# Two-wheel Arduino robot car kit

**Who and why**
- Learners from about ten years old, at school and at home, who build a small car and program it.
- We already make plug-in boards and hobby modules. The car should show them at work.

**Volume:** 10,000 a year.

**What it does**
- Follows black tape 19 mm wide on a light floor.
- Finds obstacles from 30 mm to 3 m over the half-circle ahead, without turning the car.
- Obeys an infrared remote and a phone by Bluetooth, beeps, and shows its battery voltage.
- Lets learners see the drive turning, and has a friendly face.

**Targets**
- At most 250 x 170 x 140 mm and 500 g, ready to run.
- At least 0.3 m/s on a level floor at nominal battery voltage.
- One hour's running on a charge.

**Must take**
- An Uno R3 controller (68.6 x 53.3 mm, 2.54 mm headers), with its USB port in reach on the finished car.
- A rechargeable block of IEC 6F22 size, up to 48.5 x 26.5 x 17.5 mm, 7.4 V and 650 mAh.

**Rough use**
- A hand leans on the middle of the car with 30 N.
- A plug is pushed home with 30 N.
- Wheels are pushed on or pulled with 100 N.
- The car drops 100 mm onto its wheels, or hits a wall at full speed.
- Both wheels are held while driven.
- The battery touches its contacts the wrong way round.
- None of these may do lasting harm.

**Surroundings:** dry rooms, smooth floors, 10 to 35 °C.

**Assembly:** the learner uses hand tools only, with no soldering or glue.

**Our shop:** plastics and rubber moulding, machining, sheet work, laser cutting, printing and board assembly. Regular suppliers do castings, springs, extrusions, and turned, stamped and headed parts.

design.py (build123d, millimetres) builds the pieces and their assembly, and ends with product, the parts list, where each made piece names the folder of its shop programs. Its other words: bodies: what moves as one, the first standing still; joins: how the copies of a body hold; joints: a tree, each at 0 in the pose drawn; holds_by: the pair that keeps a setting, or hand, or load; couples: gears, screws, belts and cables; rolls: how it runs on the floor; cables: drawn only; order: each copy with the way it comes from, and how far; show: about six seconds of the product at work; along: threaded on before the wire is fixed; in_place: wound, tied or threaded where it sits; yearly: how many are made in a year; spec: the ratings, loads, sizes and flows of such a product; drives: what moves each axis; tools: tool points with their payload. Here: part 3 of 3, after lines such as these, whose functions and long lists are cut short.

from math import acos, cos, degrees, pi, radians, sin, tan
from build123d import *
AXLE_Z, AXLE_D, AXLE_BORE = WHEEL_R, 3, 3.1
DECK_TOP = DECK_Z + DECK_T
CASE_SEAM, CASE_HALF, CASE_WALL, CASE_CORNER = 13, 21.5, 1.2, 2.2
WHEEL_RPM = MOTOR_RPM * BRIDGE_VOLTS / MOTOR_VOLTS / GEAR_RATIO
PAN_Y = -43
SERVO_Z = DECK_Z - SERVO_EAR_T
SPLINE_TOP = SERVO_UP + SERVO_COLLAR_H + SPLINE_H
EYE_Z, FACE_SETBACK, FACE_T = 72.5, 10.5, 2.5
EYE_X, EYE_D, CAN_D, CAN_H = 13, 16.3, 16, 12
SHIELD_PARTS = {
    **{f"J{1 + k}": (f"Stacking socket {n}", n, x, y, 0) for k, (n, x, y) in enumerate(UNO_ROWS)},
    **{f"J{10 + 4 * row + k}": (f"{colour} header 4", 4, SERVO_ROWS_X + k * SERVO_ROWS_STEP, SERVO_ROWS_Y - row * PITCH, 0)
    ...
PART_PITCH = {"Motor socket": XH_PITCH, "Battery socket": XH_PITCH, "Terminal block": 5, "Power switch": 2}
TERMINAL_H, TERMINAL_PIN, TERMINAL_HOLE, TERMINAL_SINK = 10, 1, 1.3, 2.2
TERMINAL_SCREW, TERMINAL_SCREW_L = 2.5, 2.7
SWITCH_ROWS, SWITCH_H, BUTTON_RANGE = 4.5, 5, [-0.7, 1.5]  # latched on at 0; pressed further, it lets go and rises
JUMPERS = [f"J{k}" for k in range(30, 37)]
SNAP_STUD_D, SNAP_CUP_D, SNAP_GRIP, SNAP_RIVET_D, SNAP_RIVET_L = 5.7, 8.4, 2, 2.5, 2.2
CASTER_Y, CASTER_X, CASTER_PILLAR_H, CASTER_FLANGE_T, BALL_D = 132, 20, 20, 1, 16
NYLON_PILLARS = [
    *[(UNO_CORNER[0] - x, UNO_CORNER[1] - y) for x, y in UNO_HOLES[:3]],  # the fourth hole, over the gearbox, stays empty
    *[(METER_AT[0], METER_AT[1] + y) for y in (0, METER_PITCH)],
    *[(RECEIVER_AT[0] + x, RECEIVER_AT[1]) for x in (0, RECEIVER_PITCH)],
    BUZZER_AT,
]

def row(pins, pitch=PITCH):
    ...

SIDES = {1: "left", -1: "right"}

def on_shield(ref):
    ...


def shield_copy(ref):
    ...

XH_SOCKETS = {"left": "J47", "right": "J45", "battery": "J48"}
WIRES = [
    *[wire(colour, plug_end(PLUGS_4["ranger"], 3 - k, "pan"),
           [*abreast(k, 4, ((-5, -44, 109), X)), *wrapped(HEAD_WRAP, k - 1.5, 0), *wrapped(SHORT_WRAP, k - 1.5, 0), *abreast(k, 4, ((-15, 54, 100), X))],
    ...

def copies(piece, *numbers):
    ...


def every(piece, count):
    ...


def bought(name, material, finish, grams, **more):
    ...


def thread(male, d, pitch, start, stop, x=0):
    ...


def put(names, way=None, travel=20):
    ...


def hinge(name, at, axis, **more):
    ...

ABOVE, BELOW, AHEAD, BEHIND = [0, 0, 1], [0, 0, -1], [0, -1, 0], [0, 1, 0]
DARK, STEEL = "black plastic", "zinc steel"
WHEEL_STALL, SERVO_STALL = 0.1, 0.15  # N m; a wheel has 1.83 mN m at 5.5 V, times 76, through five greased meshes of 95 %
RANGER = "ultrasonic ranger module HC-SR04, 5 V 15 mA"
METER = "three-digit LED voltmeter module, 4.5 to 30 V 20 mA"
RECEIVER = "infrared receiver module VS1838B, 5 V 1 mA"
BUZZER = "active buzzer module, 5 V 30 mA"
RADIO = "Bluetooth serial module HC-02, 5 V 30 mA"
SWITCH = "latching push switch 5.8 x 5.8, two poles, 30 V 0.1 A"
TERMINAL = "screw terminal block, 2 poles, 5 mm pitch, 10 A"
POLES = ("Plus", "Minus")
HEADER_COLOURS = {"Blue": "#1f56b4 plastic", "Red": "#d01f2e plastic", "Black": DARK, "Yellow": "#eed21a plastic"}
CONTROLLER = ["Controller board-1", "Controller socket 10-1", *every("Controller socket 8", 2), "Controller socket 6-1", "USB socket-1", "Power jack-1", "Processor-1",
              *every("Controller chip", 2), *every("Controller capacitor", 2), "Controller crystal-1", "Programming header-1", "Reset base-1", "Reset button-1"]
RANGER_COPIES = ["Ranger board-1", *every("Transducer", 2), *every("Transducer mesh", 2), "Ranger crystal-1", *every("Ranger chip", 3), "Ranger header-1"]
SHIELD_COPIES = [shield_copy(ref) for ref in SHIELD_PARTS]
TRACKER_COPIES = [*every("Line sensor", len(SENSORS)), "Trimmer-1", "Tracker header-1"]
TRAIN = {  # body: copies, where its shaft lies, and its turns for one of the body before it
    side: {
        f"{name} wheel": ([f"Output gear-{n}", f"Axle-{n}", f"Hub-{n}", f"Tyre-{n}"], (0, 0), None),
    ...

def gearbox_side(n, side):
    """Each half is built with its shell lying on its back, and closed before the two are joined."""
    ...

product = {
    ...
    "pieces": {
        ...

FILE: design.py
        **{f"Serial socket {pins}": bought(f"pin socket 1x{pins}, 2.54 mm pitch", "PA6", DARK, 0.08 * pins) for pins in (4, 6)},
        **{piece: bought(f"pin header 1x{pins}, 2.54 mm pitch, {piece.split()[0].lower()}", "PA6", HEADER_COLOURS[piece.split()[0]], 0.06 * pins)
           for piece, pins, *_ in SHIELD_PARTS.values() if "header" in piece},
        "Motor socket": bought("XH socket, 2 poles, 3 A, white", "PA6", "white plastic", 0.3),
        "Battery socket": bought("XH socket, 2 poles, 3 A, red", "PA6", HEADER_COLOURS["Red"], 0.3),
        "Terminal block": bought(TERMINAL, "PA6", "#1478dc plastic", 1.2, threads=[
            thread(False, TERMINAL_SCREW, 0.45, TERMINAL_H - TERMINAL_SINK, TERMINAL_H - TERMINAL_SINK - TERMINAL_SCREW_L, x) for x, _ in row(2, PART_PITCH["Terminal block"])]),
        "Terminal screw": bought(TERMINAL, "steel", STEEL, 0.2, threads=[thread(True, TERMINAL_SCREW, 0.45, 0, -TERMINAL_SCREW_L)]),
        "Power switch": bought(SWITCH, "PA6", DARK, 0.4),
        "Power button": bought(SWITCH, "acetal (POM)", "white plastic", 0.1),
        "Driver chip": bought("dual H-bridge chip L293DD, SO-20, 0.6 A, 1.2 A peak", "bakelite", DARK, 0.5),
        "Heat sink": bought("adhesive heat sink 12 x 6 x 4", "aluminium", "aluminium", 0.5),
        "Regulator": bought("low-drop regulator chip NCP1117, 5 V, 1 A, SOT-223", "bakelite", DARK, 0.12),
        "Shield capacitor": bought("electrolytic capacitor 220 uF 16 V, 6.3 x 7.7", "aluminium", "aluminium", 0.4),
        "Jumper cap": bought("jumper cap, 2.54 mm pitch", "PA6", DARK, 0.1),
        "Bluetooth board": bought(RADIO, "FR4", "#12744a plastic", 2.6),
        "Bluetooth header": bought(RADIO, "PA6", DARK, 0.4),
        "Bluetooth chip": bought(RADIO, "bakelite", DARK, 0.06),
        "Voltmeter board": bought(METER, "FR4", "#123f6e plastic", 1.4),
        "Voltmeter display": bought(METER, "ABS", "white plastic", 2.5),
        "Voltmeter face": bought(METER, "ABS", DARK, 0.06),
        "Voltmeter header": bought(METER, "PA6", DARK, 0.2),
        "Receiver board": bought(RECEIVER, "FR4", DARK, 0.9),
        "Receiver eye": bought(RECEIVER, "steel", "steel", 0.5),
        "Receiver header": bought(RECEIVER, "PA6", DARK, 0.2),
        "Buzzer board": bought(BUZZER, "FR4", DARK, 1.2),
        "Buzzer can": bought(BUZZER, "ABS", DARK, 1.6),
        "Buzzer header": bought(BUZZER, "PA6", DARK, 0.2),
        "Line sensor": bought("reflective infrared sensor ITR9909", "PC", DARK, 0.3),
        "Trimmer": bought("trimmer potentiometer 3362P, 10 k", "PA6", "#1e64c8 plastic", 0.4),
        "Tracker header": bought("right-angle pin header 1x7, 2.54 mm pitch", "PA6", DARK, 0.5),
        "Ranger board": bought(RANGER, "FR4", "#12509c plastic", 2.6),
        "Transducer": bought(RANGER, "aluminium", "aluminium", 2.2),
        "Transducer mesh": bought(RANGER, "steel", "steel", 0.1),
        "Ranger crystal": bought(RANGER, "steel", "nickel", 0.5),
        "Ranger chip": bought(RANGER, "bakelite", DARK, 0.15),
        "Ranger header": bought(RANGER, "PA6", DARK, 0.3),
        **{f"Plug {pins}": bought(f"female jumper plug 1x{pins}, 2.54 mm pitch", "PA6", DARK, 0.15 * pins) for pins in (3, 4, 7)},
        "Power plug": bought("XH plug, 2 poles, 3 A", "PA6", "white plastic", 0.25),
        **{f"{name} wrap": bought(f"spiral cable wrap, clear, {length} long", "LDPE", "clear", length / 110, flexible=True) for name, length in (("Head", 44), ("Short", 15), ("Tail", 35))},
    },
    "bodies": {
        "chassis": ["Deck-1"],
        **{body: parts for train in TRAIN.values() for body, (parts, _, _) in train.items()},
        "pan": ["Servo output-1", "Holder-1", "Holder screw-1", *RANGER_COPIES, *every("Ranger screw", 4), *every("Ranger nut", 4), "Plug 4-2"],
        "caster": ["Caster ball-1"],
        "power button": ["Power button-1"],
    },
    "joins": [
        *[[f"{a}-{n}", f"{b}-{n}", "press"] for n in (1, 2) for a, b in (("Motor pinion", "Motor shaft"), ("Output gear", "Axle"), ("Hub", "Axle"))],
        *[[f"{pin} pin-{n}", f"{name.capitalize()} shell-1", "press"] for n, name in enumerate(SIDES.values(), 1) for pin in ("Gear", "Idler")],
        *[[f"Motor capacitor-{n}", f"Motor-{n}", "solder"] for n in (1, 2)],
        *[[f"Tyre-{n}", f"Hub-{n}", "press"] for n in (1, 2)],  # stretched over the rim's band
        *[[copy, "Shield-1", "solder"] for copy in (*SHIELD_COPIES, "Driver chip-1", "Regulator-1", *every("Shield capacitor", 2))],
        *[[copy, "Tracker-1", "solder"] for copy in TRACKER_COPIES],
        ["Heat sink-1", "Driver chip-1", "glue"],
        # Sockets, caps and plugs hold by their sprung contacts and pull off by hand
        *[[shield_copy(ref), shield_copy(ref).replace("Stacking", "Controller"), "press"] for ref in ("J1", "J2", "J3", "J4")],
        *[[f"Jumper cap-{n}", shield_copy(ref), "press"] for n, ref in enumerate(JUMPERS, 1)],
        ["Bluetooth header-1", "Serial socket 6-1", "press"],
        *[[f"Plug 3-{n}", header, "press"] for n, header in enumerate(
            (*map(shield_copy, ("J11", "J29", "J26", "J27")), "Voltmeter header-1", "Receiver header-1", "Buzzer header-1"), 1)],
        ["Plug 4-1", shield_copy("J25"), "press"],
        ["Plug 4-2", "Ranger header-1", "press"],
        ["Plug 7-1", shield_copy("J22"), "press"],
        ["Plug 7-2", "Tracker header-1", "press"],
        *[[f"Power plug-{n}", shield_copy(ref), "press"] for n, ref in enumerate(XH_SOCKETS.values(), 1)],
        *[[f"{pole} {snap}-1", base, "crimp"] for pole in POLES for snap, base in (("terminal", "Battery-1"), ("contact", "Battery box-1"))],  # riveted
        *[[f"{pole} terminal-1", f"{pole} contact-1", "press"] for pole in POLES],
    ],
    "joints": [
        *[hinge(body, [side * CASE_SEAM, y, AXLE_Z + z], [1, 0, 0]) for side, train in TRAIN.items() for body, (_, (y, z), _) in train.items()],
        hinge("pan", [0, PAN_Y, SERVO_Z + SPLINE_TOP], [0, 0, 1], range=[-90, 90]),
        # The ball rolls without end in every direction
        {"name": "caster", "type": "ball", "on": "chassis", "moves": "caster", "at": [0, CASTER_Y, BALL_D / 2], "axis": [0, 0, 1], "range": [-180, 180]},
        {"name": "power button", "type": "slide", "on": "chassis", "moves": "power button", "at": list(on_shield("SW1").position), "axis": [0, 0, 1],
         "range": BUTTON_RANGE, "holds_by": ["Power switch-1", "Power button-1"]},
    ],
    "couples": [
        {"follows": body, "drive": before, "ratio": train[body][2], "between": [train[body][0][0], train[before][0][0]]}
        for train in TRAIN.values() for before, body in zip(train, list(train)[1:])
    ],
    "rolls": {"along": AHEAD, "wheels": [["left wheel", "Tyre-1"], ["right wheel", "Tyre-2"], ["caster.tilt", "Caster ball-1"]]},
    "drives": [
        *[{"joint": f"{name} wheel", "by": [f"Motor-{n}", f"Motor shaft-{n}"], "rated": 0.04, "peak": WHEEL_STALL, "speed": round(WHEEL_RPM * 360 / 60)}
          for n, name in enumerate(SIDES.values(), 1)],
        {"joint": "pan", "by": ["Servo case-1", "Servo output-1"], "rated": 0.05, "peak": SERVO_STALL, "speed": 200},
    ],
    "tools": [{"on": "Ranger board-1", "at": [0, PAN_Y - FACE_SETBACK - CAN_H, EYE_Z], "payload_kg": 0}],

    # Battery rail: 7.4 V (8.4 V full), 2 A, from the battery by the red socket, through a resettable fuse beside that socket and a
    #   switch of two P-channel transistors back to back, which also blocks a battery that touches the snaps the wrong way round.
    #   The latching button works that switch, and so cuts all drives. The rail feeds the 5 V regulator, the
    #   voltmeter's measuring wire, the L293DD bridge through a jumper, and the controller's VIN through a diode. An adaptor in
    #   the controller's jack therefore feeds the controller alone, and reaches neither battery nor drives.
    # Motor rail: 5.5 V behind the bridge (6.5 V full), 0.6 A a channel and 1.2 A peak. A stalled motor takes 0.46 A (0.54 A full),
    #   one reversed at speed 1 A. Left motor: D6, D9, D10; right motor: D5, D7, D8; each by a red and a black wire, soldered to
    #   its terminals beside 100 nF, to a white XH socket.
    # 5 V rail: from an NCP1117 low-drop regulator, 1 A, which holds it down to 6.2 V. The servo takes 0.35 A sweeping and 0.7 A at a
    #   start, all the rest 0.21 A; if the head is held for long, the regulator's heat limit cuts back.
    #   Servo: D11, three wires. Ranger: D2 and D3, four wires. Tracker: A0 to A4, seven wires. Infrared receiver: D12, three wires.
    #   Buzzer: D13, three wires. Bluetooth: D0 and D1, in its socket. Voltmeter: three wires.
    "cables": WIRES,
    "order": [
        put(["Deck-1"]),
        put(every("Nylon pillar", len(NYLON_PILLARS)), ABOVE),
        put(every("Nylon nut", len(NYLON_PILLARS)), BELOW),
        {"group": "gearbox", "steps": [
            *[gearbox_side(n, side) for n, side in enumerate(SIDES, 1)],
            put(["@Right half"]),
            put(["@Left half"], [1, 0, 0], 10),
            put(every("Tie screw", 2), [1, 0, 0], 30),
        ]},
        put(["@gearbox"], BELOW),
        put(copies("Cap screw", 1, 2), BELOW, 30),
        put(copies("Nut", 1, 2), ABOVE),
        {"group": "caster", "steps": [put(["Caster cup-1", "Caster ball-1"]), put(every("Caster pillar", 2), ABOVE), put(copies("Cap screw", 7, 8), BELOW, 25)]},
        put(["@caster"], BELOW),
        put(copies("Cap screw", 5, 6), ABOVE),
        put(CONTROLLER, ABOVE),
        put(["Voltmeter board-1", "Voltmeter display-1", "Voltmeter face-1", "Voltmeter header-1"], ABOVE),
        put(["Receiver board-1", "Receiver eye-1", "Receiver header-1"], ABOVE),
        put(["Buzzer board-1", "Buzzer can-1", "Buzzer header-1"], ABOVE),
        put(every("Nylon screw", len(NYLON_PILLARS)), ABOVE),
        put(["Battery box-1", "Plus contact-1", "Minus contact-1"], ABOVE),
        put(every("Box screw", 4), ABOVE, 30),
        put(copies("Nut", 5, 6, 7, 8), BELOW),
        {"group": "shield", "steps": [
            put(["Shield-1"]),
            put(["Driver chip-1", "Regulator-1", *every("Shield capacitor", 2)], ABOVE),
            *[put([copy], ABOVE) for copy in SHIELD_COPIES[:-2]],
            put(["Terminal block-1", *every("Terminal screw", 2)], ABOVE),
            put(["Power switch-1", "Power button-1"], ABOVE),
            put(["Heat sink-1"], ABOVE),
            put(["Guard-1"], ABOVE),
            put(every("Guard screw", 2), BELOW),
            *[put([copy], ABOVE) for copy in every("Jumper cap", len(JUMPERS))],
        ]},
        put(["@shield"], ABOVE),
        put(["Servo case-1", "Servo output-1"], BELOW),
        put(every("Servo screw", 2), ABOVE),
        {"group": "tracker", "steps": [
            put(["Tracker-1"]),
            put(TRACKER_COPIES[:-2], BELOW),
            put(TRACKER_COPIES[-2:], ABOVE),
            put(["Plug 7-2"], BEHIND),
            put(every("Tracker pillar", 2), ABOVE),
            put(copies("Nut", 3, 4), BELOW),
        ]},
        put(["@tracker"], BELOW, 35),
        put(copies("Cap screw", 3, 4), ABOVE),
        {"group": "head", "steps": [put(["Holder-1"]), put(RANGER_COPIES, BEHIND), put(every("Ranger screw", 4), AHEAD), put(every("Ranger nut", 4), BEHIND)]},
        put(["@head"], ABOVE),
        put(["Holder screw-1"], ABOVE, 40),
        *[step for n, side in enumerate(SIDES, 1) for step in (
            {"group": f"wheel {n}", "steps": [put([f"Hub-{n}"]), put([f"Tyre-{n}"], [side, 0, 0], 25)]},
            put([f"@wheel {n}"], [side, 0, 0], 25))],
        put([*every("Plug 3", 5), *every("Plug 4", 2), "Plug 7-1", *every("Power plug", 3)], ABOVE),
        put(copies("Plug 3", 6, 7), AHEAD, 10),
        put(["Bluetooth board-1", "Bluetooth header-1", *every("Bluetooth chip", 2)], ABOVE),
        {"put": ["Battery-1", "Plus terminal-1", "Minus terminal-1"], "path": [[-SNAP_GRIP - 0.2, 0, 0], [0, 0, 20]]},
        {"put": ["Head wrap-1", "Short wrap-1", "Tail wrap-1"], "in_place": "wound"},
    ],
    "show": [
        {"move": {"roll": 150}, "seconds": 1.5},
        {"move": {"pan": -80}, "seconds": 0.6},
        {"move": {"pan": 80}, "seconds": 1.2},
        {"move": {"pan": 0}, "seconds": 0.6},
        {"move": {"roll": 60}, "seconds": 1},
        {"move": {"roll": 220}, "seconds": 1.4},
    ],
    "spec": {
        "grams": 400,
        "volts": 7.4,
        "run_hours": 1,
        "loads": [
            {"on": "Deck-1", "newtons": 30, "way": BELOW, "at": [0, 60, DECK_TOP]},  # a hand that leans on the car
            {"on": "Shield-1", "newtons": 30, "way": BELOW, "at": list(on_shield("J46").position)},  # a plug that is pushed home
            *[{"joint": f"{name} wheel", "newton_metres": WHEEL_STALL} for name in SIDES.values()],
            {"joint": "pan", "newton_metres": SERVO_STALL},
        ],
    },
}
